Subject: servo motor and drive for our infeed tables

Hello,

We build belt-driven infeed tables for a large packaging-machine maker. They reopen our price every January, so we reopen yours. We need an AC servo motor with its matching drive, 10,000 sets a year. We aim at 320 euros a set and a few per cent less each year.

The motor must give 15 N m at 1500 rpm (2.3 kW) all day in a 40 °C hall, and 30 N m for starts and stops. The belt pulls the shaft with 900 N at the middle of the key, and fitting can push it inward with 300 N. The bearings should last 12,000 hours at that pull. The table puts 0.01 kg m² on the shaft and stops from full speed 15 times a minute. It is horizontal and needs no holding when switched off. We must resolve the shaft's position to 0.05 degrees.

Our machine takes the usual 130 mm flange: pilot 110 h7, 5 high, and four M8 screws on a 145 circle. The shaft is 22 h6 and stands 60 out from the mounting face, with a 6 x 6 x 40 key centred 36 from that face and an M6 thread in its end. Behind the face we have 250 mm, and 130 mm above the shaft's axis. One fitter holds the motor up, so 12 kg at most. It gets hosed down: IP65 with plugs or caps on.

The drive hangs on M6 screws in a shut cabinet, within 160 wide, 300 high and 230 deep, plugs not counted. We supply 380 V three-phase and a separate 230 V. It takes step and direction signals. Our stop button must remove the torque without relying on software, and a fitter must read faults and change settings without a laptop.

We know you machine, grind, weld, paint, wind and assemble boards yourselves, and buy in forgings, mouldings, gears, castings, pressings, extrusions, sintered parts and standard components.

Regards,
Purchasing

# The design

**What the belt and the stops ask**

The continuous point is 15 N m × 157 rad/s = 2,360 W. The belt matters as much as the torque. Its 900 N acts 36 mm in front of the mounting face, so every millimetre between that face and the front bearing adds to the load. Each stop also returns energy that has to go somewhere.

I first look at a smaller, faster motor with a gearbox. Ordinary planetary backlash of about 10 arc minutes is 0.17°, over three times the 0.05° asked for, and the gearbox costs money at every price round. An induction motor of this power weighs about 20 kg against a limit of 12. So it is a permanent-magnet motor with the rotor directly on the output shaft.

**Fifteen newton metres inside a 130 flange**

The M8 screws sit on the flange's diagonals and their heads need room, so the frame becomes a square with notched corners. The notch's slope leaves 2 mm beside a 13 mm screw head. That leaves a stator 118 across. With a 72 bore and a rotor 71 over its banding, a 90 mm stack needs a shear stress of 15 / (2 × 0.000356 m³) = 21 kPa at the rotor surface, reasonable for a motor without a fan.

Twelve slots and eight poles let me wind one coil round each tooth. Overlapping coils would stand further out at both ends, eat into the length limit and take longer to wind. Each coil has 58 turns of 0.9 mm wire, and four in series make a phase. I estimate 5.3 A at 15 N m and 11 A at 30. Copper loss hot is 3 × 5.3² × 2.1 Ω = 177 W. The motor's own voltage is 2,360 / (3 × 5.3) = 148 V a phase, or 257 V between lines. At 11 A the winding's resistance adds about 40 V, still under 380; its inductive drop has to be worked out.

Cogging repeats every 15°, so the magnets lie in three rows stepped by 5°. One rotor sheet does for all three: it has three key notches, and each row uses another. The magnets are plain NdFeB arcs, glued on and bound with glass tape.

**Holding the stator when the frame grows**

The frame is extruded 6063-T6. Fins, notches and the cores for the M5 threads come with the profile, and machining is left for the bore, the ends, the box seat and the holes. A cast frame would need draft along 137 mm and still need boring.

Aluminium outgrows steel, though. The frame is shrunk on with 0.1 mm of grip, and that is gone after 0.1 / (118 × 11×10⁻⁶) = 77 K of warming, close to 100 °C. So the middle 40 mm of the seat is bored 0.15 mm deeper and filled with heat-conducting epoxy, cured at 130 °C so that it is squeezed at any lower temperature. A 4 mm dowel under the terminal box clocks the stack and locks it.

**Shaft, bearings and water**

A 6205 sits as far forward as the seal and the shaft's circlip allow, centred 14.5 mm behind the face. A 6204 sits 138.5 mm behind it. The belt loads the front bearing with 900 × (50.5 + 138.5) / 138.5 = 1,230 N and the rear one with 330 N. With a rating of 14 kN the front bearing lasts (14,000 / 1,230)³ million turns, about 16,000 hours at 1500 rpm. It locates the shaft both ways. The rear one floats against a wave washer, because frame and shaft grow differently.

The C45 shaft sees 900 × 43 = 38.7 N m at the circlip groove, 23.9 across: 29 MPa in bending, with 11 MPa of shear at 30 N m. Tripled for the notch they combine to about 105 MPa, against some 250 that C45 endures in reversed bending.

Front flange and rear shield are gravity die-cast in A356, then turned. At 10,000 a year the dies pay, where machining from plate would waste metal and time. A lip seal runs on the shaft, O-rings seal both spigots, and flat gaskets lie under the encoder cover, the terminal box and both sockets.

For position I take a 2500-line incremental encoder: 10,000 edges a turn, or 0.036°. A 1000-line unit gives 0.09° and fails. An absolute encoder would save homing, but nobody asks for that and it costs more. Commutation tracks tell the drive where the poles are at switch-on.

**A drive that is shallow enough**

With the heat sink behind the case, sink and fan would add about 60 mm to a depth of 208 and break the 230 limit. I put the sink on the left side, where there is width to spare. The power board lies parallel to it and the control board stands above that on spacers. The fan screws straight into three 7 mm fins of the extrusion, with no bracket.

The 380 V supply rectifies to about 540 V. One 1200 V, 25 A module holds rectifier, chopper and inverter; the motor's peak is 11 × 1.414 = 15.6 A. A single module costs less to assemble than separate devices and has one face to cool. Four 400 V capacitors serve the link, two in series.

The rotor adds about 0.0015 kg m² to the table's 0.01, so a stop returns at most ½ × 0.0115 × 157² = 142 J. Fifteen a minute average 35 W, and a 60 W resistor on the heat sink takes it.

The 230 V feeds the controls separately, so faults stay readable when the power is cut. Five digits behind a window and four keys under a glued film make the laptop unnecessary. The stop button works through two contacts, both without the controller. One disables the gate signals through an optocoupler. The other, through an optocoupler of its own, turns off a transistor in the 12 V feed of the gate drivers' supply. The charging relay drops out with that supply, so the drive restarts as from switch-on.

The covers are moulded in flame-retardant PC-ABS, which gives vents, terminal bay and display panel in one shot each. A stamped 3 mm aluminium plate closes the back and hangs the drive on three M6 screws. A lid of clear 2 mm polycarbonate, held by two M3 screws, covers the terminals.

**Leads, building and getting back in**

In the motor, three phase leads run from the four-pin socket through a silicone grommet to a ring board that joins the coils, and a green lead earths the frame. The encoder's own lead goes to the fifteen-pin socket. In the drive, a 20-way and a 10-way ribbon join the boards, and the fan's lead passes the heat sink in a grommet.

The stator goes into the hot frame first. The rotor follows from the front with flange and front bearing already on it, then the rear shield, the encoder, its cover, the box and the sockets. The encoder is turned in its slots to match the poles, with direct current holding the rotor. Later it can be reached by taking off one cover.

The drive grows outward from the heat sink: power board, control board, front cover, side cover, back plate, fan, terminal lid. The fan plugs in inside, and the side cover's rear screws enter from the wall side, so changing a fan means taking the drive off the wall.

**Against the brief**

The model still lacks two changes that this list requires before release: the sideways power socket on its taller terminal box, and a thicker terminal lid.

- Continuous 15 N m at 40 °C: to be tested, since 177 W of copper loss, and the iron loss on top, has to leave through fins and flange. The drive joins that test in a shut cabinet. Peak 30 N m: the module's current suffices; the magnets' resistance to it is to be tested.
- Bearing life: met for the load, about 16,000 hours against 12,000; the grease's life at running temperature has to be worked out. The 300 N push: met; it passes through two circlips, with 7 MPa on the shaft's groove, and the front bearing, good for half its static 7.8 kN.
- Stops: met on average power, 35 of 60 W. Resistor temperature is to be tested. No holding brake is fitted, as none is needed.
- Resolution: met, 0.036°.
- Flange and shaft: met, with a pilot 110 across and 5 high, four 9 mm holes on 145, and a shaft 22 across and 60 out, its key centred at 36 and M6 in its end.
- Motor size: length met, 223 behind the face. Height missed: it is 115.6 above the axis with caps on, but the power socket's rim at 113.6 leaves only 16.4 for a plug and its lead. Before release that socket must face sideways, on a terminal box at least 43.2 high instead of 26.5, since its flange is 41 and must clear the fins, which rise 2.2 above the box's foot, and the buyer must say what room its plug has beside the motor. The screws have to be worked out anew, since four long ones now hold socket and box together, and so has the leads' path; the fifteen-pin socket has 50.7 above its rim, against which an angled plug is to be checked. Mass: about 10 kg estimated, to be weighed.
- IP65: to be tested. The weak spot is the terminal box, where two fin grooves leave a sealing land of only 2.1 mm. If it leaks there, those grooves must be 2.8 deep instead of 6, which ends them above the seat. The threaded holes for its screws also break into the frame's bore, so the screws carry a sealing patch.
- Drive size: met, 137.6 wide over the fan screws, 263 high, 208 deep. The shut cabinet alone would not guard the terminals: the fitter opens it to use the keys, with live 380 V close to his hand. So the lid covers them and comes off only with a screwdriver. The wires enter at its left through a slot 8.5 wide, which a 12 mm finger enters only by its tip while the lid stays flat, and the nearest live clamp lies 20 mm in. But the lid is held only at its ends: 10 N outward at mid-length bends it about 2.4 mm even if the screws hold those ends rigid, and the finger needs 3.5. Free to tilt on their single screws, the ends allow up to four times that, 9.6. So the lid must become 4 mm thick, which leaves 1.2, and take M3x8 screws; whether a pushing finger then stays out is to be tested. The screws will stand 6.4 in front of the case, past the 5 of the signal sockets, making the drive 209.4 deep.
- Supplies: met, 380 V on terminals R, S and T, 230 V on L1 and L2. Step and direction, faults and settings at the drive: the command socket, digits and keys are there; the software behind them is to be tested.
- Stop button: met, through two channels, provided the buyer's button has two contacts, which he must still confirm. With one channel, an optocoupler that fails closed would leave the torque on while someone reaches into the belt. So the second contact also cuts the supply of the gate drivers, on the low-voltage side of its insulated converter, since the drivers themselves sit at link potential. How fast that supply falls is to be tested. Nothing reports a channel that has failed, so I claim no safety category. The chopper goes off too, harmlessly: the coasting motor's 257 × 1.414 = 363 V cannot feed a 540 V link. Which category the machine needs has to be worked out from its risk assessment.
- Price: not costed; the 320 euros and the yearly few per cent less have to be worked out before an offer. Extrusion, castings, tooth coils, the single module and the incremental encoder serve it.

design.py (build123d, millimetres) builds the pieces and their assembly, and ends with product, the parts list, where each made piece names the folder of its shop programs. Its other words: bodies: what moves as one, the first standing still; joins: how the copies of a body hold; joints: a tree, each at 0 in the pose drawn; stops: copies that meet at the end of a range; cables: drawn only; order: each copy with the way it comes from, and how far; show: about six seconds of the product at work; stands: false if it is held, hung or bolted down; mounted: what a wall, door or bench holds; set: formed after fitting; yearly: how many are made in a year; spec: the ratings, loads, sizes and flows of such a product; drives: what moves each axis; tools: tool points with their payload. Part 1 of 3:

FILE: design.py
"""130ST AC servo motor, 2.3 kW, 15 N m at 1500 rpm, with its 380 V three-phase drive."""

from math import acos, cos, degrees, radians, sin, sqrt, tan

from build123d import *


# ---- Motor. Its own frame: z along the shaft from the mounting face rearward, y up.
SQUARE = 130
HALF = SQUARE / 2
STOCK = 0.5  # left on the castings for machining
DRAFT, CORE_DRAFT = 1.2, 2.5

FLANGE_T, FLANGE_CORNER = 15, 7
PILOT_D, PILOT_H, PILOT_RIM = 110, 5, 4.5  # 130 servo flange: pilot 110 h7
MOUNT_PCD, MOUNT_D = 145, 9  # 130 servo flange: four M8 bolts
DISH_Z, WEB = 2.5, 4
NOSE_Z, NOSE_D = -3, 45
HUB_Z, HUB_D = -1, 61
HUB_END = 26.5
RIB_W = 4
INNER_RIB_Z = 12.5  # 4 short of the end turns
TIE = (35.5, 58)  # one of the four M5 screws that hold each end to the frame
TIE_SINK_D, TIE_SINK = 11, 4.5
TIE_THREAD = 13
SEAL_D, SEAL_W = 40, 7
THROAT_D, RELIEF_D = 36, 45
FRONT_BEARING, FRONT_BEARING_Z = (25, 52, 15), 7  # 6205
REAR_BEARING, REAR_BEARING_Z = (20, 47, 14), 146  # 6204
FRONT_BEARING_END = FRONT_BEARING_Z + FRONT_BEARING[2]
REAR_BEARING_END = REAR_BEARING_Z + REAR_BEARING[2]
SEAT_PLAY, SEAT_GRIP = 0.02, 0.01  # bores H7, journals k5
BORE_GROOVE = (55, 2.15)  # DIN 472 for 52
SHAFT_GROOVE = (23.9, 1.3)  # DIN 471 for 25
BEARING_SHIM = (42, 52, 0.15)  # DIN 988, picked to take up the circlip's play
SPRING_GAP = 1.5

FRAME_L = 137
FRAME_END = FLANGE_T + FRAME_L
BAND, NOTCH = 41, 49.5  # half width of a finned band; where the corner's slope begins
GROOVE_W, GROOVE_FIRST, GROOVE_PITCH = 2.8, 6.5, 5
GROOVES_AT_SCREW = (2.8, 2.8, 2.8, 6, 7, 2.8, 2.8)  # depths, from the middle outward
GROOVES_OPPOSITE = (2.8, 2.8, 2.8, 6, 7, 7, 7)
FLUTE_W, FLUTE_DEPTH, FLUTE_FIRST, FLUTE_PITCH = 2.6, 1.6, 52.5, 4.4
FRAME_BORE = 116.6  # as extruded
REGISTER_D, SPIGOT_L, SPIGOT_BORE, SPIGOT_PLAY = 119, 6, 110, 0.08
O_RING = (116, 1.5)
O_GROOVE_D, O_GROOVE_W, O_GROOVE_AT = 116.6, 2, 3

SHIELD_T = 15
SHIELD_END = FRAME_END + SHIELD_T
REAR_HUB_D, REAR_HUB_Z, REAR_THROAT_D = 56, 145, 32
COVER_PILOT_D, COVER_PILOT_H = 77.8, 2.5
GASKET_T, GASKET_SHEET = 0.8, 1  # squeezed and free
COVER_Z, COVER_END, COVER_D, COVER_WALL = SHIELD_END + GASKET_T, 223, 84, 2.8
COVER_PCD, COVER_ANGLE, COVER_BOSS_D, COVER_BOSS_END = 93, 32, 8.6, 205.5
SHOULDER_W, SHOULDER_Y = 58, 43.7
PEDESTAL_W, PEDESTAL_Y, PEDESTAL_END = 42.5, 55, 210
PEDESTAL_ROOM = (28.5, 51)  # width and top

BOX_W, BOX_H, BOX_Z = 44, 26.5, 120
BOX_WALL = 4  # leaves a sealing land of 2 inside the deep fin grooves
BOX_LID = 3
SEAT_Y, SEAT_W, SEAT_CORNER = 62, 45, 3
LEAD_SLOT, LEAD_Z, LEAD_XS, LEAD_D = (18, 7), 134, (5, 0, -5), 2
EARTH_AT = (11, 123)  # x and z of the earth screw
SOCKET_W, SOCKET_T, SOCKET_HOLES = 41, 2.5, 34  # size 28 aviation socket
BARREL_D, BARREL_H = 33, 21
SOCKET_BORE, PIN_ANGLES = 26, (90, 0, -90, 180)
SIGNAL_SOCKET_Z = 188
CAP_D, CAP_RIM_D, CAP_H, CAP_TOP, CAP_TAB = 37.5, 41.5, 16, 2, 25
CAP_TURN, STRAP_W, STRAP_T = -150, 4, 1.2
EYELET_D, EYELET_HOLE, EYELET_ANGLE, EYELET_SQUEEZED = 6.6, 3.2, -45, 1  # under the socket's far screw

SHAFT_D, SHAFT_OUT = 22, 60
OUTPUT_KEY, OUTPUT_KEY_Z, OUTPUT_KEYWAY = (6, 6, 40), -36, 3.5
ROTOR_KEY, ROTOR_KEYWAY = (8, 7, 80), 4  # DIN 6885 A
KEYWAY_GRIP = 0.02  # P9
SHOULDER_D, COLLAR_D, COLLAR_L = 31, 36, 3.5
CORE_SEAT_D, NECK_D = 30, 26
STUB_NECK_D, STUB_D, STUB_Z, SHAFT_END = 14, 9, 171, 188
STUB_FLAT, STUB_FLAT_L = 4, 10  # from the axis, in line with the rotor key: it clocks the encoder to the poles
NOSE_THREAD, TAIL_THREAD = 16, 10  # M6 and M4 end holes

STACK_Z, STACK_L = 28, 90
STACK_END, STACK_MID = STACK_Z + STACK_L, STACK_Z + STACK_L / 2
STATOR_D, STATOR_BORE, STATOR_SHEET, SLOTS = 118, 72, 0.5, 12
TOOTH_W, SLOT_TOP, SLOT_FLOOR, SLOT_MOUTH, SLOT_CORNER = 10, 38.3, 51.8, 3, 1
PEG_PCD, PEG_D = 110.6, 2.5
GLUE_GAP = 0.06  # under the magnets, on the diameter
STATOR_GRIP = 0.1  # the frame is shrunk on at 160 C, and the two ends of its seat centre the stack
BOND_L, BOND_DEPTH, BOND_RAMP = 40, 0.15, 3  # recess in the seat for heat-conducting epoxy, cured at 130 C so that it grips when hot
DOWEL, DOWEL_Z, DOWEL_DEPTH, DOWEL_PLAY = (4, 6), 108, 2, 0.04  # under the box, into a notch in the stack: clocks and locks it
STATOR_END_PLAY = 0.6  # between the coil former's ribs and the flange's spigot
LINER_T, LINER_OVERHANG = 0.5, 3  # the overhang at each end is the creepage from wire to core
NEEDLE_LANE = 2.2  # left between two coils for the winding needle
COIL_IN, COIL_KNEE, COIL_OUT, SADDLE_R, FORMER_H = 39, 49.7, 51, 1.5, 13
SADDLE_H = LINER_OVERHANG + SADDLE_R
FORMER_RIM = (52.5, 54.2)
COIL_TAIL, WIRE_D = (48, 4), 0.9
STAR_BORE, LEAD_PAD_R, LEAD_ANGLES = 58, 42.2, (55, 85, 115)
ROTOR_D, ROTOR_SHEET, POLES = 63, 1, 8
ROTOR_HOLE_PCD, ROTOR_HOLE_D, NIB, NOTCH_TOP = 48, 7, (3.4, 0.8), 18.3
MAGNET_T, MAGNET_L, MAGNET_ARC, BAND_T = 3.7, 30, 38, 0.3
SKEW = 5  # from row to row of magnets: a third of the 15 degree cogging period
NOTCH_STEP, NOTCH_PLAY = 3 * 360 / POLES - SKEW, 0.04  # each row of sheets sits on the key by another of its three notches
RING_D, RING_T, CORE_GRIP = 60, 6, 0.04  # sheets and ring are shrunk onto the shaft
ENCODER_D, ENCODER_L, HUB_L = 48, 26, 21
TETHER_PCD, TETHER_W, TETHER_T, TETHER_FOOT, TETHER_TRIM = 59, 4, 0.3, 2, 10  # trim: degrees each way

# ---- Drive. Its own frame: origin at the lower right front corner, x to the right, y rearward.
DRIVE_AT, DRIVE_TURN = (-20, 77), -52.5
DRIVE_H, DRIVE_D, CASE_W = 248, 200, 77
WALL, SEAM, CASE_CORNER, FRONT_EDGE = 2.4, 5, 2.5, 2
CASE_DRAFT, SIDE_WALL, SKIRT = 0.5, 3, 1.2
CASE_RIB, CASE_RIB_H = 1.8, 7
CASE_RIB_YS = [53.8 + 53.4 * k for k in range(3)]  # between the vents
CASE_RIB_ZS, CASE_RIB_FRONT = [DRIVE_H / 2 + 54.5 * k for k in (-1, 0, 1)], 15
BACKING_Y, BACKING_GAP, BACKING_INSET = 8, 0.1, 3.2  # the front cover's rim behind the side cover's edge
HOOK_ZS = [DRIVE_H / 2 + 72 * (k - 1.5) for k in range(4)]  # the side cover's pegs pass through loops on the front cover
HOOK_Y, HOOK_PEG, HOOK_PLAY, LOOP_W, LOOP_END = 13.5, (1.8, 6, 4), 0.3, 14, 18.5
EAR_AT, EAR_W, EAR_END, EAR_INSET, EAR_T = (-CASE_W / 2, 13.5), 9, 18, 2.8, 4.2  # a screw from above and one from below lock the covers

SINK_W, SINK_FRONT = 31, 20
SINK_BASE, FIN_ROOT, FIN_TIP, SCREW_FIN = 9, 3.2, 2.2, 7
END_FINS = (3, 5)
SINK_X = -CASE_W - SINK_W
FAN_D, FAN_T, FAN_HOLES = 80, 25, 82.5  # round-frame fan whose ears take the holes of a standard 92 fan
FAN_FLANGE, FAN_BOSS_D = 3, 8
FAN_BORE, FAN_HUB_D = 77, 34
FAN_FRONT, FAN_Z = 36, 104  # its foremost screw
FAN_REACH = FAN_HOLES / sqrt(2)
FAN_Y = FAN_FRONT + FAN_REACH
FINS, FINS_TO_SCREW = 14, 5
FIN_PITCH = FAN_REACH / FINS_TO_SCREW
GUARD_T, GUARD_D = 1.5, 78
GUARD_RINGS, GUARD_GAP, GUARD_SPOKE = (17, 25, 33), 5.4, 3
GROMMET_AT, GROMMET_D = (FAN_FRONT + 11.5 * FIN_PITCH, 8.5), 6

PLATE_T, PLATE_RIGHT = 3, -0.5
HANGER_X, HANGER_W, HANGER_H, HANGER_PITCH, HANGER_SLOT = -34.5, 46, 15, 32, 7  # two M6 wall screws
FOOT_X, FOOT_W = SINK_X - 12, 20  # lower ear, whose slot sits on a third M6 wall screw
PLATE_SCREWS = [(x, z) for x in (-100, -CASE_W - SINK_BASE / 2) for z in (32, DRIVE_H - 24)]  # uneven, so that it fits one way up
COVER_SCREWS = [(-7, z) for z in (12, DRIVE_H / 2, DRIVE_H - 12)]

# Vents in the right wall: first y, pitch, count, width, lower z, upper z.
VENTS = [(37.5, 10.7, 15, 5, 207.5, 227.5), (37.5, 10.7, 15, 5, 182.5, 202.5),
         (33, 8.6, 10, 3.5, 149.5, 169.5), (33, 8.6, 10, 3.5, 126.5, 145), (67.4, 8.6, 6, 3.5, 108, 120),
         (135.5, 10.2, 6, 4.5, 150, 175), (135.5, 10.2, 6, 4.5, 125.5, 145), (135.5, 10.2, 6, 4.5, 97.5, 117.5)]
END_VENTS, END_VENT = [(x, 45 + 10 * k) for x in (-54, -24) for k in range(14)], (22, 3.5)

PANEL_X, PANEL_W, PANEL_Z, PANEL_DEPTH = -38.5, 68, (204.5, 241.5), 1
OVERLAY, OVERLAY_Z = (67, 33, 0.254), 221.7  # 0.010 inch polycarbonate film, its gauge
OVERLAY_CORNER, WINDOW_CORNER = 2, 1
WINDOW, WINDOW_Z, WINDOW_LAP = (43, 15, 1), 224, 1.5
KEY_W, KEY_H, KEY_Z, KEY_PITCH = 9.8, 6.4, 211, 11.3
KEY_XS = [PANEL_X + (k - 1.5) * KEY_PITCH for k in range(4)]
KEY_RISE, KEY_SLOPE = 0.6, 45  # each key is a pillow embossed in the overlay
KEY_RELIEF = (46, 8.6, 0.5)  # behind the row of keys the film is unglued and free to sink
KEY_TRAVEL, SWITCH_H, PLUNGER_D = 0.3, 9, 3.5
DIGIT_XS = [PANEL_X + (k - 2) * 8.4 for k in range(5)]
WAYS, WAY_PITCH, STRIP_Z, STRIP_X = 13, 9.5, 99, -52
STRIP_LEFT, STRIP_RIGHT, BARRIER_LEFT, BARRIER_T = 8, 11, 5, 1.1  # from the screws; the barriers slope back on the wires' side
WAY_ZS = [STRIP_Z + (6 - k) * WAY_PITCH for k in range(WAYS)]  # R S T B2 B1 B+ U V W FG FG L1 L2
BAY_H, BAY_RIGHT, LEDGE_Y = 125.5, -40.5, 8.5
LID, LID_PITCH, LID_BOSS = (38.5, 150, 2), 141, 6.5  # keeps fingers out of the terminal bay; a screw at each end
LID_X = LID[0] / 2 - CASE_W
LID_BOLTS = [(LID_X, STRIP_Z + s * LID_PITCH / 2) for s in (-1, 1)]
CONTACT_Y = 8
STRIP_PIN_Y, STRIP_HEEL_Y = 24, 11.5  # behind the ledge a heel stands on the power board
STRIP_FOOT, STRIP_BOLT_Y, STRIP_BOLT_PITCH = (9, 4), 16.5, 134  # a bolted foot at each end
SUB_Y, SUB_RISE = 1, 6.25
SUBS = {25: (124.5, 47.04, 53), 15: (71.5, 33.32, 39.2)}  # IEC 60807-3 D-sub: centre z, jack screws, flange
LUG_Y, LUG_ZS, LUG_FACE = 27, (8, DRIVE_H - 8), 2.08 - CASE_W

# Boards. Power and control board lie in the drive's y and z, the display board in its x and z.
BOARD_T, POWER_T, LOW_SPACER, HIGH_SPACER = 1.6, 2, 12, 38
POWER_X = -CASE_W + LOW_SPACER
CONTROL_X = POWER_X + POWER_T + HIGH_SPACER
SUB_X = CONTROL_X + BOARD_T + SUB_RISE
DISPLAY_Y = 9.5
POWER_OUTLINE = [(12, 14), (195, 14), (195, 200), (12, 200)]
CONTROL_OUTLINE = [(6, 14), (114, 14), (114, 205), (32, 205), (32, 176), (14, 176), (14, 158), (6, 158)]
DISPLAY_OUTLINE = [(-73, 172), (-6.5, 172), (-6.5, 240), (-73, 240)]
TALL_POSTS = [(27, 28), (27, 170), (108, 28), (108, 192)]
SHORT_POSTS = [(35, 65.75), (188, 21), (188, 114), (155.5, 159.5)]
DISPLAY_POSTS = [(x, z) for x in (-69, -11) for z in (176.5, 235.5)]
MODULE_AT, MODULE_SCREWS = (88, 124), 53  # EasyPIM 2B
CAPACITORS = [(y, z) for y in (137, 174) for z in (178, 141)]
RELAY_AT, SUPPLY_AT = (74, 163), (40, 40)  # their first pins
POWER_HEADER, CONTROL_HEADER = (140, 35), (94, 35)
PANEL_HEADER, DISPLAY_HEADER = (60, 192), (-19, 192)
FAN_HEADER, BRAKE_HEADER = (GROMMET_AT[0], 34), (41, 127.5)
EARTH_PAD, SINK_EARTH = (28.5, 65.75), (40, 8)
RESISTOR_AT, RESISTOR, RESISTOR_SCREWS = (122, 220), (110, 28, 14), 124

CLEAR = {3: 3.4, 4: 4.5, 5: 5.5}
PITCH = {3: 0.5, 4: 0.7, 5: 0.8, 6: 1}
UP = (Align.CENTER, Align.CENTER, Align.MIN)
DOWN = (Align.CENTER, Align.CENTER, Align.MAX)
CUT = Mode.SUBTRACT


# ---- Sketch helpers

def polar(radius, angle):
    return radius * cos(radians(angle)), radius * sin(radians(angle))


def turned(point, angle):
    x, y, *rest = point
    c, s = polar(1, angle)
    return (c * x - s * y, s * x + c * y, *rest)


def fourfold(*points):
    return [turned(p, 90 * k) for k in range(4) for p in points]


def outline(corners, plane=Plane.XY):
    """A closed sketch through corners (u, v) or (u, v, fillet radius)."""
    if sum(a[0] * b[1] - a[1] * b[0] for a, b in zip(corners, corners[1:] + corners[:1])) < 0:
        corners = corners[::-1]
    points, turns, edges = [Vector(*c[:2]) for c in corners], [], []
    for k, (point, corner) in enumerate(zip(points, corners)):
        if len(corner) == 2:
            turns.append([point])
            continue
        back, on = ((p - point).normalized() for p in (points[k - 1], points[(k + 1) % len(points)]))
        half = radians(back.get_angle(on)) / 2
        leg, rise = corner[2] / tan(half), corner[2] / sin(half) - corner[2]
        turns.append([point + back * leg, point + (back + on).normalized() * rise, point + on * leg])
    for turn, following in zip(turns, turns[1:] + turns[:1]):
        if len(turn) == 3:
            edges.append(Edge.make_three_point_arc(*turn))
        edges.append(Edge.make_line(turn[-1], following[0]))
    return plane * Face(Wire(edges))


def section(corners):
    """Half section (radius, z) of a body of revolution."""
    return outline(corners, Plane.XZ)


def window(u0, u1, v0, v1, radius=None):
    return [(u, v, radius) if radius else (u, v) for u, v in ((u0, v0), (u1, v0), (u1, v1), (u0, v1))]


def ring(inner_d, outer_d, z0, z1):
    return section(window(inner_d / 2, outer_d / 2, z0, z1))


def level(z):
    return Plane.XY.offset(z)


def facing_front(y):
    """Sketch plane in x and z whose normal is -y."""
    return Plane.XZ.offset(-y)


def tapped_hole(d, thread, drilled):
    """The room of a blind tapped hole, from z = 0 downward."""
    core = (d - PITCH[d]) / 2
    with BuildPart() as hole:
        revolve(section([(0, 0), (d / 2, 0), (d / 2, -thread), (core, -thread), (core, -drilled),
                         (0, -drilled - core * tan(radians(20)))]), Axis.Z)
    return hole.part


TIES = fourfold(TIE)
COVER_BOLTS = fourfold(polar(COVER_PCD / 2, COVER_ANGLE))
TETHER_BOLTS = [polar(TETHER_PCD / 2, COVER_ANGLE + a) for a in (0, 180)]
SOCKET_BOLTS = fourfold((SOCKET_HOLES / 2, SOCKET_HOLES / 2))
EYELET_AT = polar(SOCKET_HOLES / sqrt(2), EYELET_ANGLE - CAP_TURN)
PEGS = [polar(PEG_PCD / 2, a) for a in (30, 150, 210, 330)]
CROSS = fourfold((HALF, BAND, 0.8), (NOTCH, BAND, 1), (BAND, NOTCH, 1), (BAND, HALF, 0.8))
MODULE_BOLTS = [(MODULE_AT[0] + s * MODULE_SCREWS / 2, MODULE_AT[1]) for s in (-1, 1)]
RESISTOR_BOLTS = [(RESISTOR_AT[0] + s * RESISTOR_SCREWS / 2, RESISTOR_AT[1]) for s in (-1, 1)]
STRIP_BOLTS = [(STRIP_BOLT_Y, STRIP_Z + s * STRIP_BOLT_PITCH / 2) for s in (-1, 1)]
M3_BLIND, SOCKET_BLIND, M4_BLIND = (3, 7, 9), (3, 8, 10), (4, 9.8, 11.5)  # size, thread, drilled depth


# ---- Motor housing

def front_flange_casting():
    pilot, hub, rear = PILOT_D / 2, HUB_D / 2, FLANGE_T + STOCK
    spigot, seat, seal = REGISTER_D / 2 + STOCK, FRONT_BEARING[1] / 2 - STOCK, SEAL_D / 2 - STOCK
    tip, floor, throat = FLANGE_T + SPIGOT_L, DISH_Z + WEB, THROAT_D / 2 - STOCK
    with BuildPart() as casting:
        with BuildSketch(level(rear)):
            RectangleRounded(SQUARE, SQUARE, FLANGE_CORNER)
        extrude(amount=-FLANGE_T - 2 * STOCK)
        draft(casting.faces().filter_by(lambda f: abs(f.normal_at().Z) < 0.1), level(rear), -DRAFT)
        Cylinder(pilot + 0.2, 4 * FLANGE_T, mode=CUT)
        revolve(section([
            (seal, NOSE_Z), (NOSE_D / 2, NOSE_Z), (NOSE_D / 2 + 1.5, HUB_Z, 1), (hub, HUB_Z, 1.5), (hub + 0.5, DISH_Z, 1.5),
            (pilot - PILOT_RIM - 1, DISH_Z, 2), (pilot - PILOT_RIM, -PILOT_H, 1), (pilot + STOCK, -PILOT_H),
            (pilot + STOCK + 0.2, -STOCK), (pilot + 1, rear), (spigot + 0.2, rear), (spigot, tip), (SPIGOT_BORE / 2, tip),
            (SPIGOT_BORE / 2 - 0.7, floor, 2), (hub + 1.5, floor, 2), (hub + 0.7, HUB_END), (seat, HUB_END),
            (seat - 0.7, FRONT_BEARING_Z + STOCK, 1), (throat, FRONT_BEARING_Z + STOCK), (throat - 0.3, NOSE_Z + SEAL_W - STOCK),
            (seal - 0.4, NOSE_Z + SEAL_W - STOCK, 0.8)]), Axis.Z)
        with BuildPart(mode=Mode.PRIVATE) as rib:
            extrude(outline([(-RIB_W / 2 - 0.3, DISH_Z + 1), (-RIB_W / 2, HUB_Z + 0.3, 1.3), (RIB_W / 2, HUB_Z + 0.3, 1.3),
                             (RIB_W / 2 + 0.3, DISH_Z + 1)], Plane.YZ.offset(hub - 2)), pilot - hub - 1)
            extrude(outline([(-RIB_W / 2, floor - 1), (RIB_W / 2, floor - 1), (RIB_W / 2 - 0.5, INNER_RIB_Z, 1),
                             (0.5 - RIB_W / 2, INNER_RIB_Z, 1)], Plane.YZ.offset(hub - 2)), pilot - hub + 3)
        with PolarLocations(0, 4, 45):
            add(rib.part)
        with BuildPart(mode=Mode.PRIVATE) as corner_core:  # pockets behind each corner
            depth, mount = rear - WEB - 1, polar(MOUNT_PCD / 2, 45)
            lean = depth * tan(radians(CORE_DRAFT))
            extrude(outline(window(TIE[0], HALF - 3, 22, HALF - 3, 4), level(rear)), -depth, taper=CORE_DRAFT)
            for at, radius in (((0, 0), spigot + 0.7), (mount, 7), (TIE, 6.6)):
                with Locations((*at, rear)):
                    Cone(radius + lean, radius, depth, align=DOWN, mode=CUT)
            extrude(Rot(0, 0, 45) * outline([(-1.5, rear), (1.5, rear), (1.5 + lean, rear - depth), (-1.5 - lean, rear - depth)], Plane.YZ), SQUARE, mode=CUT)
        with PolarLocations(0, 4):
            add(corner_core.part, mode=CUT)
    return casting.part


def spigot_cut(face, way):
    """What the lathe takes off round a spigot that leaves the face at this z along way (1 or -1)."""
    r, near, far = (REGISTER_D - SPIGOT_PLAY) / 2, O_GROOVE_AT - O_GROOVE_W / 2, O_GROOVE_AT + O_GROOVE_W / 2
    steps = [(SQUARE, 0), (r, 0), (r, near), (O_GROOVE_D / 2, near), (O_GROOVE_D / 2, far), (r, far),
             (r, SPIGOT_L - 0.5), (r - 1, SPIGOT_L + 0.5), (SQUARE, SPIGOT_L + 0.5)]
    return section([(radius, face + way * z) for radius, z in steps])


def make_front_flange():
    casting = front_flange_casting()
    pilot, seat, seal = PILOT_D / 2, (FRONT_BEARING[1] + SEAT_PLAY) / 2, SEAL_D / 2
    with BuildPart() as flange:
        add(casting)
        revolve(section([(SQUARE, 0), (pilot, 0), (pilot, 0.5 - PILOT_H), (pilot - 1, -PILOT_H - 0.5), (SQUARE, -PILOT_H - 0.5)]), Axis.Z, mode=CUT)
        revolve(spigot_cut(FLANGE_T, 1), Axis.Z, mode=CUT)
        revolve(section([
            (0, NOSE_Z - 1), (seal + 2, NOSE_Z - 1), (seal, NOSE_Z + 1), (seal, NOSE_Z + SEAL_W), (THROAT_D / 2, NOSE_Z + SEAL_W),
            (THROAT_D / 2, FRONT_BEARING_Z - 0.7), (RELIEF_D / 2, FRONT_BEARING_Z - 0.7), (RELIEF_D / 2, FRONT_BEARING_Z),
            (seat, FRONT_BEARING_Z), (seat, HUB_END - 0.5), (seat + 1, HUB_END + 0.5), (0, HUB_END + 0.5)]), Axis.Z, mode=CUT)
        revolve(ring(THROAT_D, BORE_GROOVE[0], FRONT_BEARING_END, FRONT_BEARING_END + BORE_GROOVE[1]), Axis.Z, mode=CUT)
        with PolarLocations(MOUNT_PCD / 2, 4, 45):
            Hole(MOUNT_D / 2)
        with Locations(*TIES):
            Hole(CLEAR[5] / 2)
            Cylinder(TIE_SINK_D / 2, TIE_SINK, align=UP, mode=CUT)
    return flange.part


def frame_profile():
    def half_band(depths):
        corners = []
        for k, depth in enumerate(depths):
            near = GROOVE_FIRST + k * GROOVE_PITCH - GROOVE_W / 2
            corners += [(near, HALF, 0.6), (near, HALF - depth, 1), (near + GROOVE_W, HALF - depth, 1), (near + GROOVE_W, HALF, 0.6)]
        corners.append((BAND, HALF, 0.8))
        for k in (2, 1, 0):
            y = FLUTE_FIRST + k * FLUTE_PITCH
            corners += [(BAND, y + FLUTE_W / 2), (BAND - FLUTE_DEPTH, y, 0.8), (BAND, y - FLUTE_W / 2)]
        return corners + [(BAND, NOTCH, 1)]

    body = outline(fourfold(*half_band(GROOVES_AT_SCREW)[::-1], *[(-x, *rest) for x, *rest in half_band(GROOVES_OPPOSITE)]))
    with BuildSketch() as profile:
        add(body)
        Circle(FRAME_BORE / 2, mode=CUT)
        with Locations(*TIES):
            Circle((5 - PITCH[5]) / 2, mode=CUT)
    return profile.sketch


def bond_recess():
    seat, start, end = STATOR_D / 2, STACK_MID - BOND_L / 2, STACK_MID + BOND_L / 2
    return [(seat, start - BOND_RAMP), (seat + BOND_DEPTH, start), (seat + BOND_DEPTH, end), (seat, end + BOND_RAMP)]


def make_frame():
    register, seat, depth = REGISTER_D / 2, STATOR_D / 2, SPIGOT_L + 0.5
    with BuildPart() as frame:
        extrude(level(FLANGE_T) * frame_profile(), FRAME_L)
        revolve(section([(0, FLANGE_T), (register + 0.5, FLANGE_T), (register, FLANGE_T + 1), (register, FLANGE_T + depth),
                         (seat, FLANGE_T + depth + 1), *bond_recess(), (seat, STACK_END), (0, STACK_END)]), Axis.Z, mode=CUT)
        revolve(section([(0, FRAME_END), (register + 0.5, FRAME_END), (register, FRAME_END - 1),
                         (register, FRAME_END - depth), (0, FRAME_END - depth)]), Axis.Z, mode=CUT)
        with Locations(*[(x, y, z) for x, y in TIES for z in (FLANGE_T, FRAME_END - TIE_THREAD)]):
            Cylinder(2.5, TIE_THREAD, align=UP, mode=CUT)
        with BuildSketch(facing_front(HALF)):
            with Locations((0, BOX_Z)):
                RectangleRounded(SEAT_W, SEAT_W, SEAT_CORNER)
        extrude(amount=HALF - SEAT_Y, mode=CUT)
        with BuildSketch(facing_front(SEAT_Y)):  # lead slot and threads under the box
            with Locations((0, LEAD_Z)):
                SlotOverall(*LEAD_SLOT)
            with Locations(*[(x, BOX_Z + z) for x, z in SOCKET_BOLTS]):
                Circle(1.5)
            with Locations(EARTH_AT):
                Circle(2)
            with Locations((0, DOWEL_Z)):
                Circle(DOWEL[0] / 2)
        extrude(amount=10, mode=CUT)
    return frame.part


def rear_shield_casting():
    front, rear, floor = FRAME_END - STOCK, SHIELD_END + STOCK, SHIELD_END - WEB
    spigot, bore, hub, tip = REGISTER_D / 2 + STOCK, SPIGOT_BORE / 2, REAR_HUB_D / 2, FRAME_END - SPIGOT_L
    seat, pilot, top = REAR_BEARING[1] / 2 - STOCK, COVER_PILOT_D / 2 + STOCK, SHIELD_END + COVER_PILOT_H
    bottom = REAR_BEARING_END + SPRING_GAP - STOCK
    with BuildPart() as casting:
        extrude(outline(CROSS, level(front)), rear - front)
        draft(casting.faces().filter_by(lambda f: abs(f.normal_at().Z) < 0.1), level(front), DRAFT)
        Cylinder(bore + 0.2, 4 * SHIELD_END, mode=CUT)
        revolve(section([
            (seat, REAR_HUB_Z), (hub, REAR_HUB_Z), (hub + 0.7, floor, 2), (bore - 0.8, floor, 2), (bore, tip), (spigot, tip),
            (spigot + 0.2, front), (bore + 1, front), (bore + 1, rear), (pilot + 0.2, rear), (pilot, top), (pilot - 3, top),
            (pilot - 3.4, SHIELD_END, 0.8), (REAR_THROAT_D / 2, SHIELD_END), (REAR_THROAT_D / 2 + 0.4, bottom), (seat - 0.7, bottom, 1)]), Axis.Z)
        with BuildPart(mode=Mode.PRIVATE) as rib:
            extrude(outline([(-RIB_W / 2, floor + 1), (0.5 - RIB_W / 2, FRAME_END + 2, 1), (RIB_W / 2 - 0.5, FRAME_END + 2, 1),
                             (RIB_W / 2, floor + 1)], Plane.YZ.offset(hub - 1)), bore - hub + 2)
        with PolarLocations(0, 4, COVER_ANGLE):
            add(rib.part)
        with Locations(*[(x, y, floor + 1) for x, y in COVER_BOLTS + TETHER_BOLTS]):
            Cone(3.7, 4.3, floor - FRAME_END, align=DOWN)
        with BuildPart(mode=Mode.PRIVATE) as corner_core:
            extrude(outline([(HALF - 2.8, BAND - 2.8, 2), (44, BAND - 2.8, 1.8), (HALF - 2.8, 10, 1.8)], level(rear)), WEB - SHIELD_T, taper=3)
        with PolarLocations(0, 4):
            add(corner_core.part, mode=CUT)
    return casting.part


def make_rear_shield():
    casting, m3, m4 = rear_shield_casting(), tapped_hole(*M3_BLIND), tapped_hole(*M4_BLIND)
    seat, pilot, top = (REAR_BEARING[1] + SEAT_PLAY) / 2, COVER_PILOT_D / 2, SHIELD_END + COVER_PILOT_H
    with BuildPart() as shield:
        add(casting)
        revolve(spigot_cut(FRAME_END, -1), Axis.Z, mode=CUT)
        revolve(section([(SQUARE, SHIELD_END), (pilot, SHIELD_END), (pilot, top - 0.5), (pilot - 1, top + 0.5), (SQUARE, top + 0.5)]), Axis.Z, mode=CUT)
        revolve(section([(0, REAR_HUB_Z - 0.5), (seat + 1, REAR_HUB_Z - 0.5), (seat, REAR_HUB_Z + 0.5),
                         (seat, REAR_BEARING_END + SPRING_GAP), (0, REAR_BEARING_END + SPRING_GAP)]), Axis.Z, mode=CUT)
        with Locations(*[(x, y, SHIELD_END) for x, y in TIES]):
            Hole(CLEAR[5] / 2)
        with Locations(*[(x, y, SHIELD_END) for x, y in COVER_BOLTS]):
            add(m4, mode=CUT)
        with Locations(*[(x, y, SHIELD_END) for x, y in TETHER_BOLTS]):
            add(m3, mode=CUT)
    return shield.part


def encoder_cover_casting():
    r, lean = COVER_D / 2, (COVER_END - COVER_Z) * tan(radians(DRAFT))
    room_w, room_top = PEDESTAL_ROOM
    with BuildPart() as casting:
        revolve(section([(0, COVER_Z), (r, COVER_Z), (r - lean, COVER_END, 4), (0, COVER_END)]), Axis.Z)
        extrude(outline(window(-PEDESTAL_W / 2, PEDESTAL_W / 2, 20, PEDESTAL_Y + 1.3, 2), level(COVER_Z)), PEDESTAL_END - COVER_Z, taper=1)
        extrude(outline(window(-SHOULDER_W / 2, SHOULDER_W / 2, 20, SHOULDER_Y, 2), level(COVER_Z)), COVER_BOSS_END - COVER_Z, taper=1)
        with BuildPart(mode=Mode.PRIVATE) as boss:
            with BuildSketch(level(COVER_Z)):
                with Locations((COVER_PCD / 2 - 5, 0)):
                    SlotCenterToCenter(10, COVER_BOSS_D)
            extrude(amount=COVER_BOSS_END - COVER_Z, taper=0.8)
        with PolarLocations(0, 3, COVER_ANGLE + 180, 270):  # the fourth screw passes through the shoulder
            add(boss.part)
        revolve(section([(0, COVER_Z), (r - COVER_WALL, COVER_Z), (r - COVER_WALL - lean - 0.2, COVER_END - COVER_WALL, 2),
                         (0, COVER_END - COVER_WALL)]), Axis.Z, mode=CUT)
        extrude(outline(window(-room_w / 2, room_w / 2, 20, room_top, 3), level(COVER_Z)), PEDESTAL_END - COVER_Z - 3.5, taper=1.5, mode=CUT)
    return casting.part


def make_encoder_cover():
    casting, m3 = encoder_cover_casting(), tapped_hole(*SOCKET_BLIND)
    with BuildPart() as cover:
        add(casting)
        split(bisect_by=facing_front(PEDESTAL_Y))
        with Locations(*[(x, y, COVER_END) for x, y in COVER_BOLTS]):
            Hole(CLEAR[4] / 2)
        with Locations(Location((0, PEDESTAL_Y, SIGNAL_SOCKET_Z), (-90, 0, 0))):
            Cylinder(SOCKET_BORE / 2, 8, align=DOWN, mode=CUT)
            with Locations(*SOCKET_BOLTS):
                add(m3, mode=CUT)
    return cover.part


def box_room():
    inner, post = BOX_W / 2 - BOX_WALL, SOCKET_HOLES / 2 - 3.2
    return fourfold((inner, post, 2.2), (post, post, 1.2), (post, inner, 2.2))


def terminal_box_casting():
    with BuildPart() as casting:
        with BuildSketch():
            RectangleRounded(BOX_W, BOX_W, 1.8)
        extrude(amount=BOX_H, taper=1)
        fillet(casting.faces().sort_by(Axis.Z)[-1].edges(), 0.9)
        extrude(outline(box_room()), BOX_H - BOX_LID, dir=(0, 0, 1), taper=2, mode=CUT)
        fillet(casting.faces().filter_by(Plane.XY).sort_by(Axis.Z)[1].edges(), 0.8)
        with Locations((0, 0, BOX_H)):
            Cone(SOCKET_BORE / 2 + 0.4, SOCKET_BORE / 2, 4, align=DOWN, mode=CUT)
    return casting.part


def make_terminal_box():
    casting = terminal_box_casting()
    with BuildPart() as box:
        add(casting)
        with Locations(*SOCKET_BOLTS):
            Hole(CLEAR[3] / 2)
    return box.part


def make_socket_gasket():
    with BuildPart() as gasket:
        with BuildSketch():
            RectangleRounded(SOCKET_W, SOCKET_W, 2)
            Circle(SOCKET_BORE / 2, mode=CUT)
            with Locations(*SOCKET_BOLTS):
                Circle(CLEAR[3] / 2, mode=CUT)
        extrude(amount=GASKET_SHEET)
    return gasket.part


def make_box_gasket():
    room = outline(box_room())
    with BuildPart() as gasket:
        with BuildSketch():
            RectangleRounded(BOX_W, BOX_W, 2)
            add(room, mode=CUT)
            with Locations(*SOCKET_BOLTS):
                Circle(CLEAR[3] / 2, mode=CUT)
        extrude(amount=GASKET_SHEET)
    return gasket.part


def make_cover_gasket():
    room_w, room_top = PEDESTAL_ROOM
    with BuildPart() as gasket:
        with BuildSketch():
            Circle(COVER_D / 2)
            RectangleRounded(PEDESTAL_W, PEDESTAL_Y, 2, align=(Align.CENTER, Align.MIN))
            RectangleRounded(SHOULDER_W, SHOULDER_Y, 2, align=(Align.CENTER, Align.MIN))
            with PolarLocations(COVER_PCD / 2 - 5, 3, COVER_ANGLE + 180, 270):
                SlotCenterToCenter(10, COVER_BOSS_D)
            Circle(COVER_D / 2 - COVER_WALL, mode=CUT)
            RectangleRounded(room_w, room_top, 3, align=(Align.CENTER, Align.MIN), mode=CUT)
            with Locations(*COVER_BOLTS):
                Circle(CLEAR[4] / 2, mode=CUT)
        extrude(amount=GASKET_SHEET)
    return gasket.part


def make_lead_grommet():
    """Lines the frame's lead slot and grips the three phase leads."""
    length, width = LEAD_SLOT
    with BuildPart() as grommet:
        with BuildSketch():
            SlotOverall(length + 0.5, width + 0.4)
        extrude(amount=-5.5)
        chamfer(grommet.faces().sort_by(Axis.Z)[0].edges(), 0.6)
        with BuildSketch():
            RectangleRounded(length + 4, width + 0.4, 1.5)
        extrude(amount=1.5)
        with Locations(*[(x, 0) for x in LEAD_XS]):
            Hole(LEAD_D / 2)
    return grommet.part


def make_dust_cap():
    """The cap with its pull tab, and a strap 50 long that bows down to the socket's flange and runs round the barrel to its eyelet."""
    top, rim, grip = BARREL_H + CAP_TOP, CAP_RIM_D / 2, BARREL_D / 2 - 0.45
    with BuildPart() as cap:
        revolve(section([(0, BARREL_H), (grip, BARREL_H), (grip, top - CAP_H + 0.6), (grip + 0.6, top - CAP_H),
                         (CAP_D / 2, top - CAP_H, 1), (CAP_D / 2, BARREL_H), (rim, BARREL_H), (rim, top), (0, top)]), Axis.Z)
        extrude(outline(window(CAP_D / 2 - 2, CAP_TAB, -5, 5, 3), level(BARREL_H)), CAP_TOP)
        extrude(outline(mirrored([(-rim - 2, STRAP_W / 2 + 0.5, 1), polar(rim - 0.1, 150)]), level(BARREL_H)), CAP_TOP)
        extrude(outline([(rim - 3, 0), (rim - 0.6, 0), (rim - 0.6, 3, 1), (rim + 2.5, 7, 6), (rim + 2.2, 15, 12), (rim + 0.8, top - 0.4, 1),
                         (rim - 1, top - 0.4), (rim + 1, 15, 11), (rim + 1.3, 7.4, 5), (rim - 1.8, 3.4, 2), (rim - 1.8, STRAP_T), (rim - 3, STRAP_T)],
                        Plane((0, 0, 0), (-1, 0, 0), (0, 1, 0))), STRAP_W / 2, both=True)
        eyelet = EYELET_ANGLE - CAP_TURN  # the rest of the strap lies behind the barrel
        revolve(Rot(0, 0, eyelet - 6) * ring(BARREL_D + 0.2, CAP_RIM_D - 1, 0, STRAP_T), Axis.Z, 194 - eyelet)
        with BuildSketch():
            with Locations(Location(EYELET_AT, eyelet)):
                Circle(EYELET_D / 2)
                Rectangle(EYELET_D - 1, STRAP_W, align=(Align.MAX, Align.CENTER))
                Circle(EYELET_HOLE / 2, mode=CUT)
        extrude(amount=STRAP_T)
    return cap.part


def aviation_socket(contacts, pin_d):
    with BuildPart() as socket:
        with BuildSketch():
            RectangleRounded(SOCKET_W, SOCKET_W, 2)
            with Locations(*SOCKET_BOLTS):
                Circle(CLEAR[3] / 2, mode=CUT)
        extrude(amount=SOCKET_T)
        top, barrel, tail = SOCKET_T + BARREL_H, BARREL_D / 2, SOCKET_BORE / 2 - 0.3
        revolve(section([(0, -3), (tail, -3), (tail, 1), (barrel, 1), (barrel, top - 0.6), (barrel - 0.6, top), (14, top), (14, 8), (0, 8)]), Axis.Z)
        with Locations((0, 13.5, 8)):
            Box(2.5, 2, 13, align=UP)  # the plug's key
        with Locations(*[(x, y, -6) for x, y in contacts]):
            Cylinder(pin_d / 2, 25, align=UP)
    return socket.part


POWER_PINS = [polar(7, a) for a in PIN_ANGLES]  # U, V, W, earth
SIGNAL_PINS = [polar(9, 36 * k) for k in range(10)] + [polar(4.5, 90 * k) for k in range(4)] + [(0, 0)]


def make_power_socket():
    return aviation_socket(POWER_PINS, 3)


def make_signal_socket():
    return aviation_socket(SIGNAL_PINS, 1.5)


def shaft_steps():
    """Diameter, start and end of each step, from the output end."""
    ends = [(SHAFT_D, -PILOT_H), (FRONT_BEARING[0] - 0.04, FRONT_BEARING_Z), (FRONT_BEARING[0] + SEAT_GRIP, FRONT_BEARING_END),
            (SHOULDER_D, STACK_Z - COLLAR_L), (COLLAR_D, STACK_Z), (CORE_SEAT_D, STACK_END + RING_T + 1), (NECK_D, REAR_BEARING_Z),
            (REAR_BEARING[0] + SEAT_GRIP, REAR_BEARING_END + 1), (STUB_NECK_D, STUB_Z), (STUB_D - 0.02, SHAFT_END)]
    starts = [-SHAFT_OUT] + [z for _, z in ends]
    return [(d, start, end) for (d, end), start in zip(ends, starts)]


def make_shaft():
    steps, m6, m4 = shaft_steps(), tapped_hole(6, NOSE_THREAD, NOSE_THREAD + 4), tapped_hole(4, TAIL_THREAD, TAIL_THREAD + 3)
    lead_ins = [(d, start) for d, start, _ in steps[:2]] + [(d, end) for d, _, end in steps[5:]]
    with BuildPart() as shaft:
        for d, start, end in steps:
            with Locations((0, 0, start)):
                Cylinder(d / 2, end - start, align=UP)
        chamfer([e for e in shaft.edges().filter_by(GeomType.CIRCLE)
                 if any(abs(e.radius - d / 2) + abs(e.arc_center.Z - z) < 0.001 for d, z in lead_ins)], 0.5)
        revolve(ring(SHAFT_GROOVE[0], COLLAR_D, FRONT_BEARING_Z - SHAFT_GROOVE[1], FRONT_BEARING_Z), Axis.Z, mode=CUT)
        with Locations(Location((0, 0, -SHAFT_OUT), (180, 0, 0))):
            add(m6, mode=CUT)
            Cone(0, 4, 4 / tan(radians(30)), align=DOWN, mode=CUT)  # DIN 332 D centre
        with Locations((0, 0, SHAFT_END)):
            add(m4, mode=CUT)
            Cone(0, 2.5, 2.5 / tan(radians(30)), align=DOWN, mode=CUT)
        for (width, _, length), z, floor in ((OUTPUT_KEY, OUTPUT_KEY_Z, SHAFT_D / 2 - OUTPUT_KEYWAY), (ROTOR_KEY, STACK_MID, CORE_SEAT_D / 2 - ROTOR_KEYWAY)):
            with BuildSketch(Plane.YZ.offset(floor)):
                with Locations((0, z)):
                    SlotOverall(length, width - KEYWAY_GRIP, rotation=90)
            extrude(amount=width, mode=CUT)
        extrude(outline(window(STUB_FLAT, STUB_D, -STUB_D, STUB_D), level(SHAFT_END)), -STUB_FLAT_L, mode=CUT)
    return shaft.part


# ---- Inside the motor

HALF_SLOT = 180 / SLOTS


def slot_side(x, inset=0.0):
    """Half the width of a slot at the radius x, inset from the tooth."""
    return x * tan(radians(HALF_SLOT)) - (TOOTH_W / 2 + inset) / cos(radians(HALF_SLOT))


def mirrored(half):
    return half + [(x, -y, *r) for x, y, *r in half[::-1]]


def slot_outline():
    return mirrored([(STATOR_BORE / 2 - 1, SLOT_MOUTH / 2, 0.3), (SLOT_TOP - 1, SLOT_MOUTH / 2, 0.3),
                     (SLOT_TOP, slot_side(SLOT_TOP), 0.4), (SLOT_FLOOR, slot_side(SLOT_FLOOR), SLOT_CORNER)])


def make_stator_lamination():
    slot = outline(slot_outline())
    with BuildPart() as lamination:
        with BuildSketch():
            Circle((STATOR_D + STATOR_GRIP) / 2)
            Circle(STATOR_BORE / 2, mode=CUT)
            with PolarLocations(0, SLOTS, HALF_SLOT):
                add(slot, mode=CUT)
            with Locations(*PEGS):
                Circle(PEG_D / 2, mode=CUT)
            with Locations((0, STATOR_D / 2)):
                RectangleRounded(DOWEL[0] + DOWEL_PLAY, 2 * DOWEL_DEPTH + 0.6, 0.4, mode=CUT)
        extrude(amount=STATOR_SHEET)
    return lamination.part


def make_slot_liner():
    """Its lips lie under the tooth tips and leave the slot's mouth open."""
    outer, inner = (mirrored([(SLOT_TOP + t, SLOT_MOUTH / 2), *[(x, slot_side(x, t), SLOT_CORNER - t) for x in (SLOT_TOP + t, SLOT_FLOOR - t)]])
                    for t in (0, LINER_T))
    with BuildPart() as liner:
        extrude(outline(outer + inner[::-1]), STACK_L + 2 * LINER_OVERHANG)
    return liner.part


def make_coil_former():
    """Its saddles stand between the ends of the slot liners, and lift the end turns over them."""
    (inner, outer), half = FORMER_RIM, TOOTH_W / 2
    with BuildPart() as former:
        revolve(section([(inner, 0), (outer + 3.4, 0), (outer + 3.3, 1.5), (outer, 1.5, 0.4), (outer - 0.2, FORMER_H), (inner + 0.2, FORMER_H)]), Axis.Z)
        with BuildPart(mode=Mode.PRIVATE) as tooth:
            extrude(outline([(-half, 0), (half, 0), (half, SADDLE_H, SADDLE_R), (-half, SADDLE_H, SADDLE_R)], Plane.YZ.offset(COIL_IN - 2)), inner - COIL_IN + 2.6)
            extrude(outline(window(COIL_IN, COIL_OUT + 0.5, 2 - half, half - 2, 1), level(SADDLE_H)), -LINER_OVERHANG, taper=1, mode=CUT)
            extrude(outline(mirrored([(STATOR_BORE / 2 + 0.1, 7.5), (SLOT_TOP - 0.8, 7.5), (SLOT_TOP - 0.1, half + 0.2)])), FORMER_H - 3, taper=0.5)
        with PolarLocations(0, SLOTS):
            add(tooth.part)
        with BuildPart(mode=Mode.PRIVATE) as stop_rib:
            extrude(outline(window(outer - 1, outer + 3, -1, 1, 0.5)), STACK_Z - FLANGE_T - SPIGOT_L - STATOR_END_PLAY, taper=1)
        with PolarLocations(0, 4, 45):
            add(stop_rib.part)
        with Locations(*PEGS):
            Cone(PEG_D / 2 - 0.3, PEG_D / 2 - 0.15, 2, align=DOWN)
    return former.part


def make_coil():
    """58 turns of 0.9 wire round one tooth, with both ends standing up for the winding board."""
    half, length = TOOTH_W / 2 + LINER_T, STACK_L + 2 * SADDLE_H

    def turn(x, depth):
        return outline(window(-half - depth, half + depth, -length / 2 - depth, length / 2 + depth, SADDLE_R + depth), Plane.YZ.offset(x))

    with BuildPart() as coil:
        loft([*[turn(x, x * tan(radians(HALF_SLOT)) - half - NEEDLE_LANE / 2) for x in (COIL_IN, COIL_KNEE)], turn(COIL_OUT, 2 * WIRE_D)], ruled=True)
        extrude(turn(COIL_IN, 0), COIL_OUT - COIL_IN, mode=CUT)
        with Locations(*[(COIL_TAIL[0], s * COIL_TAIL[1], length / 2 + 3) for s in (-1, 1)]):
            Cylinder(WIRE_D / 2, FORMER_H + BOARD_T - SADDLE_H - 2, align=UP)
    return coil.part


COIL_ANGLES = [60 + 360 / SLOTS * k for k in range(SLOTS)]  # U, V, W in turn
COIL_ENDS = [[turned((COIL_TAIL[0], s * COIL_TAIL[1]), a) for s in (-1, 1)] for a in COIL_ANGLES]
TAIL_HOLE, LEAD_HOLE = 1.2, 1.6


def make_winding_board():
    with BuildPart() as board:
        with BuildSketch():
            Circle(FORMER_RIM[1])
            Circle(STAR_BORE / 2, mode=CUT)
            with Locations(*[end for ends in COIL_ENDS for end in ends]):
                Circle(TAIL_HOLE / 2, mode=CUT)
            with Locations(*[polar(LEAD_PAD_R, a) for a in LEAD_ANGLES]):
                Circle(LEAD_HOLE / 2, mode=CUT)
        extrude(amount=BOARD_T)
    return board.part


def make_rotor_lamination():
    with BuildPart() as lamination:
        with BuildSketch():
            Circle(ROTOR_D / 2)
            with PolarLocations(ROTOR_D / 2, POLES):
                RectangleRounded(2 * NIB[1], NIB[0], 0.5)
            Circle((CORE_SEAT_D - CORE_GRIP) / 2, mode=CUT)
            with PolarLocations(0, 3, -NOTCH_STEP, 3 * NOTCH_STEP):
                RectangleRounded(NOTCH_TOP, ROTOR_KEY[0] + NOTCH_PLAY, 0.5, align=(Align.MIN, Align.CENTER), mode=CUT)
            with PolarLocations(ROTOR_HOLE_PCD / 2, POLES, 180 / POLES):
                Circle(ROTOR_HOLE_D / 2, mode=CUT)
        extrude(amount=ROTOR_SHEET)
    return lamination.part


def make_magnet():
    with BuildPart() as magnet:
        revolve(Rot(0, 0, -MAGNET_ARC / 2) * ring(ROTOR_D + GLUE_GAP, ROTOR_D + 2 * MAGNET_T, 0, MAGNET_L), Axis.Z, MAGNET_ARC)
    return magnet.part


def plain_ring(inner_d, outer_d, height, edge=0.0):
    with BuildPart() as part:
        revolve(ring(inner_d, outer_d, 0, height), Axis.Z)
        if edge:
            chamfer(part.edges().filter_by(GeomType.CIRCLE), edge)
    return part.part


def make_magnet_band():
    return plain_ring(ROTOR_D + 2 * MAGNET_T, ROTOR_D + 2 * (MAGNET_T + BAND_T), STACK_L)


def make_clamp_ring():
    return plain_ring(CORE_SEAT_D - CORE_GRIP, RING_D, RING_T, 0.5)


def parallel_key(width, height, length):
    with BuildPart() as key:
        with BuildSketch(Plane.YZ):
            SlotOverall(length, width, rotation=90)
        extrude(amount=height)
        chamfer(key.faces().sort_by(Axis.X)[-1].edges(), 0.4)
    return key.part


def bearing_rings(bore, outside, width):
    split_d, middle = bore + 0.32 * (outside - bore), width / 2
    with BuildPart() as inner:
        add(plain_ring(bore, split_d, width, 0.3))
        revolve(ring(split_d - 1.6, outside, middle - 1.03, middle + 1.03), Axis.Z, mode=CUT)
    with BuildPart() as outer:
        add(plain_ring(split_d + 0.5, outside, width, 0.3))
        revolve(ring(split_d - 1.54, outside - 1, middle - 1, middle + 1), Axis.Z)
        for z in (0, width - 0.4):
            revolve(ring(split_d, outside - 7, z, z + 0.4), Axis.Z, mode=CUT)
    return inner.part, outer.part


def circlip(inner_d, outer_d, thickness, eye_r):
    with BuildPart() as clip:
        with BuildSketch():
            Circle(outer_d / 2)
            Circle(inner_d / 2, mode=CUT)
            with Locations((eye_r, 4.5), (eye_r, -4.5)):
                Circle(2.2)
                Circle(1, mode=CUT)
            Rectangle(outer_d, 5, align=(Align.MIN, Align.CENTER), mode=CUT)
        extrude(amount=thickness)
    return clip.part


def make_wave_washer():
    """Three waves, 3 high when free; it presses 0.2 into the bearing."""
    outer, thickness, steps = REAR_BEARING[1] - 0.6, 0.5, 24
    rise = SPRING_GAP + 0.2 - thickness
    ribs = [Rot(0, 0, 360 * k / steps) * Pos(0, 0, rise * (1 - cos(radians(1080 * k / steps))) / 2) * ring(outer - 6, outer, 0, thickness)
            for k in range(steps + 1)]
    with BuildPart() as washer:
        loft(ribs[:steps // 2 + 1], ruled=True)
        loft(ribs[steps // 2:], ruled=True)
    return washer.part


def make_oil_seal():
    r, lip = SEAL_D / 2, FRONT_BEARING[0] / 2 - 0.25
    with BuildPart() as seal:
        revolve(section([(r - 0.4, 0), (r + 0.1, 0.5), (r + 0.1, SEAL_W - 1), (r - 0.4, SEAL_W), (r - 1.8, SEAL_W), (r - 1.8, 2), (lip + 3, 2),
                         (lip + 3, SEAL_W - 1), (lip + 1, SEAL_W - 1), (lip, SEAL_W - 2), (lip + 1.2, 2), (lip + 0.2, 0.3), (lip + 2, 0),
                         (lip + 2.4, 0.5), (r - 2.4, 0.5), (r - 2, 0)]), Axis.Z)
    return seal.part


def make_o_ring():
    with BuildPart() as o_ring:
        Torus(sum(O_RING) / 2, O_RING[1] / 2)
    return o_ring.part


ENCODER_Z = STUB_Z + 1
LEAD_CLAMP, LEAD_CLAMP_Y = (16, 7, 8.5), -15  # grips the encoder's own lead


def make_encoder_body():
    """With its tether: a flat spring ring of four leaves, each 34 free, which give 2 N/mm along the shaft. Its slotted feet stand at z = 0."""
    low, r, leaf = ENCODER_Z - SHIELD_END, ENCODER_D / 2, TETHER_FOOT - TETHER_T
    trim = CenterArc((0, 0), TETHER_PCD / 2, -TETHER_TRIM, 2 * TETHER_TRIM)
    with BuildPart() as body:
        revolve(section([(STUB_NECK_D / 2 + 0.04, low), (r, low), (r, low + ENCODER_L, 2), (STUB_NECK_D / 2 + 0.04, low + ENCODER_L)]), Axis.Z)
        with BuildSketch(level(leaf)):
            with PolarLocations(r + 2, 2, 90):
                Rectangle(12, 6)
        extrude(amount=low - leaf)
        revolve(ring(TETHER_PCD - TETHER_W, TETHER_PCD + TETHER_W, leaf, TETHER_FOOT), Axis.Z)
        for width, mode in ((7, Mode.ADD), (CLEAR[3], CUT)):
            with BuildSketch():
                with PolarLocations(0, 2):
                    SlotArc(trim, width)
            extrude(amount=TETHER_FOOT, mode=mode)
        with Locations((0, LEAD_CLAMP_Y, low + ENCODER_L)):
            Box(*LEAD_CLAMP, align=UP)
    return body.part

def make_encoder_hub():
    seat = SHAFT_END - STUB_Z + 0.5
    with BuildPart() as hub:
        revolve(section([(STUB_D / 2 + 0.5, 0), (STUB_NECK_D / 2, 0), (STUB_NECK_D / 2, HUB_L), (CLEAR[4] / 2, HUB_L),
                         (CLEAR[4] / 2, seat), (STUB_D / 2, seat), (STUB_D / 2, 0.5)]), Axis.Z)
        extrude(outline(window(STUB_FLAT + 0.02, STUB_D / 2 + 1, -3, 3), level(seat)), 1 - STUB_FLAT_L)
    return hub.part


LUG_T, LUG_L = 0.8, 11
LOCK_WASHER, SMALL_LOCK_WASHER = (4.3, 8, 0.5), (3.2, 6, 0.4)  # DIN 6798 A, drawn without their teeth


def make_ring_lug():
    with BuildPart() as lug:
        with BuildSketch():
            Circle(4)
            Rectangle(LUG_L, 3, align=(Align.MAX, Align.CENTER))
            Circle(2.15, mode=CUT)
        extrude(amount=LUG_T)
        with Locations(Location((-LUG_L, 0, 1.9), (0, 90, 0))):
            Cylinder(1.8, 5, align=UP)
            Cylinder(1, 4.5, align=UP, mode=CUT)
    return lug.part


# ---- Drive housing

def sink_profile():
    root, (first, last) = -CASE_W - SINK_BASE, END_FINS
    corners = [(-CASE_W, SINK_FRONT, 0.5), (SINK_X, SINK_FRONT, 0.8), (SINK_X, SINK_FRONT + first, 0.8), (root, SINK_FRONT + first, 2)]
    for k in range(FINS):
        y, (foot, tip) = FAN_FRONT + k * FIN_PITCH, (FIN_ROOT, FIN_TIP) if k % FINS_TO_SCREW else (SCREW_FIN, SCREW_FIN)
        corners += [(root, y - foot / 2, 1), (SINK_X, y - tip / 2, 0.8), (SINK_X, y + tip / 2, 0.8), (root, y + foot / 2, 1)]
    return outline(corners + [(root, DRIVE_D - last, 2), (SINK_X, DRIVE_D - last, 0.8), (SINK_X, DRIVE_D, 0.8), (-CASE_W, DRIVE_D, 0.5)])


FAN_BOLTS = [(FAN_Y + y, FAN_Z + z) for y, z in fourfold((FAN_REACH, 0))]
FAN_BLIND, BASE_M3, BASE_M4 = (4, 11, 13), (3, 6.8, 7.6), (4, 6.5, 7.6)
SINK_M3 = TALL_POSTS + SHORT_POSTS + [(LUG_Y, z) for z in LUG_ZS]
TAB_BOLTS = MODULE_BOLTS + RESISTOR_BOLTS
SINK_M4 = TAB_BOLTS + [SINK_EARTH]


def make_heat_sink():
    m3, m4 = tapped_hole(*M3_BLIND), tapped_hole(*FAN_BLIND)
    with BuildPart() as sink:
        extrude(sink_profile(), DRIVE_H)
        with BuildSketch(Plane.YZ.offset(-CASE_W)):
            with Locations(GROMMET_AT):
                Circle(GROMMET_D / 2)
        extrude(amount=-SINK_BASE - 1, mode=CUT)
        for hole, places in ((tapped_hole(*BASE_M3), SINK_M3), (tapped_hole(*BASE_M4), SINK_M4)):
            with Locations(*[Location((-CASE_W, y, z), (0, 90, 0)) for y, z in places]):
                add(hole, mode=CUT)
        with Locations(*[Location((SINK_X, y, z), (0, -90, 0)) for y, z in FAN_BOLTS]):
            add(m4, mode=CUT)
        with Locations(*[Location((x, DRIVE_D, z), (-90, 0, 0)) for x, z in PLATE_SCREWS]):
            add(m3, mode=CUT)
    return sink.part


def back_plate_blank():
    left, right, top = HANGER_X - HANGER_W / 2, HANGER_X + HANGER_W / 2, DRIVE_H + HANGER_H
    toe = FOOT_X - FOOT_W / 2
    body = outline([(toe, 0, 2), (PLATE_RIGHT, 0, 2), (PLATE_RIGHT, DRIVE_H, 2), (right, DRIVE_H, 1.5), (right, top, 1.5),
                    (left, top, 1.5), (left, DRIVE_H, 1.5), (SINK_X, DRIVE_H, 2), (SINK_X, FOOT_W, 2), (toe, FOOT_W, 2)])
    with BuildSketch() as blank:
        add(body)
        with Locations(*[(HANGER_X + s * HANGER_PITCH / 2, top) for s in (-1, 1)], (FOOT_X, 0)):
            SlotOverall(2 * HANGER_H - 6, HANGER_SLOT, rotation=90, mode=CUT)
        with Locations(*PLATE_SCREWS, *COVER_SCREWS):
            Circle(CLEAR[3] / 2, mode=CUT)
    return blank.sketch


COUNTERSINK_D = 6.8  # ISO 10642 M3


def make_back_plate():
    """Lies flat, with the face that meets the cabinet wall at z = 0."""
    with BuildPart() as plate:
        extrude(back_plate_blank(), PLATE_T)
        with Locations(*PLATE_SCREWS, *COVER_SCREWS):
            Cone(COUNTERSINK_D / 2, 0, COUNTERSINK_D / 2, align=UP, mode=CUT)
    return plate.part


def case_outline(inset=0.0, lean=0.0, left=-CASE_W):
    """The covers' outline in x and z, open toward the heat sink; lean is the draft of top and bottom."""
    radius = max(CASE_CORNER - inset, 1)
    return [(left, inset), (-inset, inset + lean, radius), (-inset, DRIVE_H - inset - lean, radius), (left, DRIVE_H - inset)]


CASE_LEAN = CASE_W * tan(radians(CASE_DRAFT))
INSERT = (4, 6)  # outside diameter and length of the M3 insert
DISPLAY_INSERT_L, EAR_INSERT_L = 5, 4
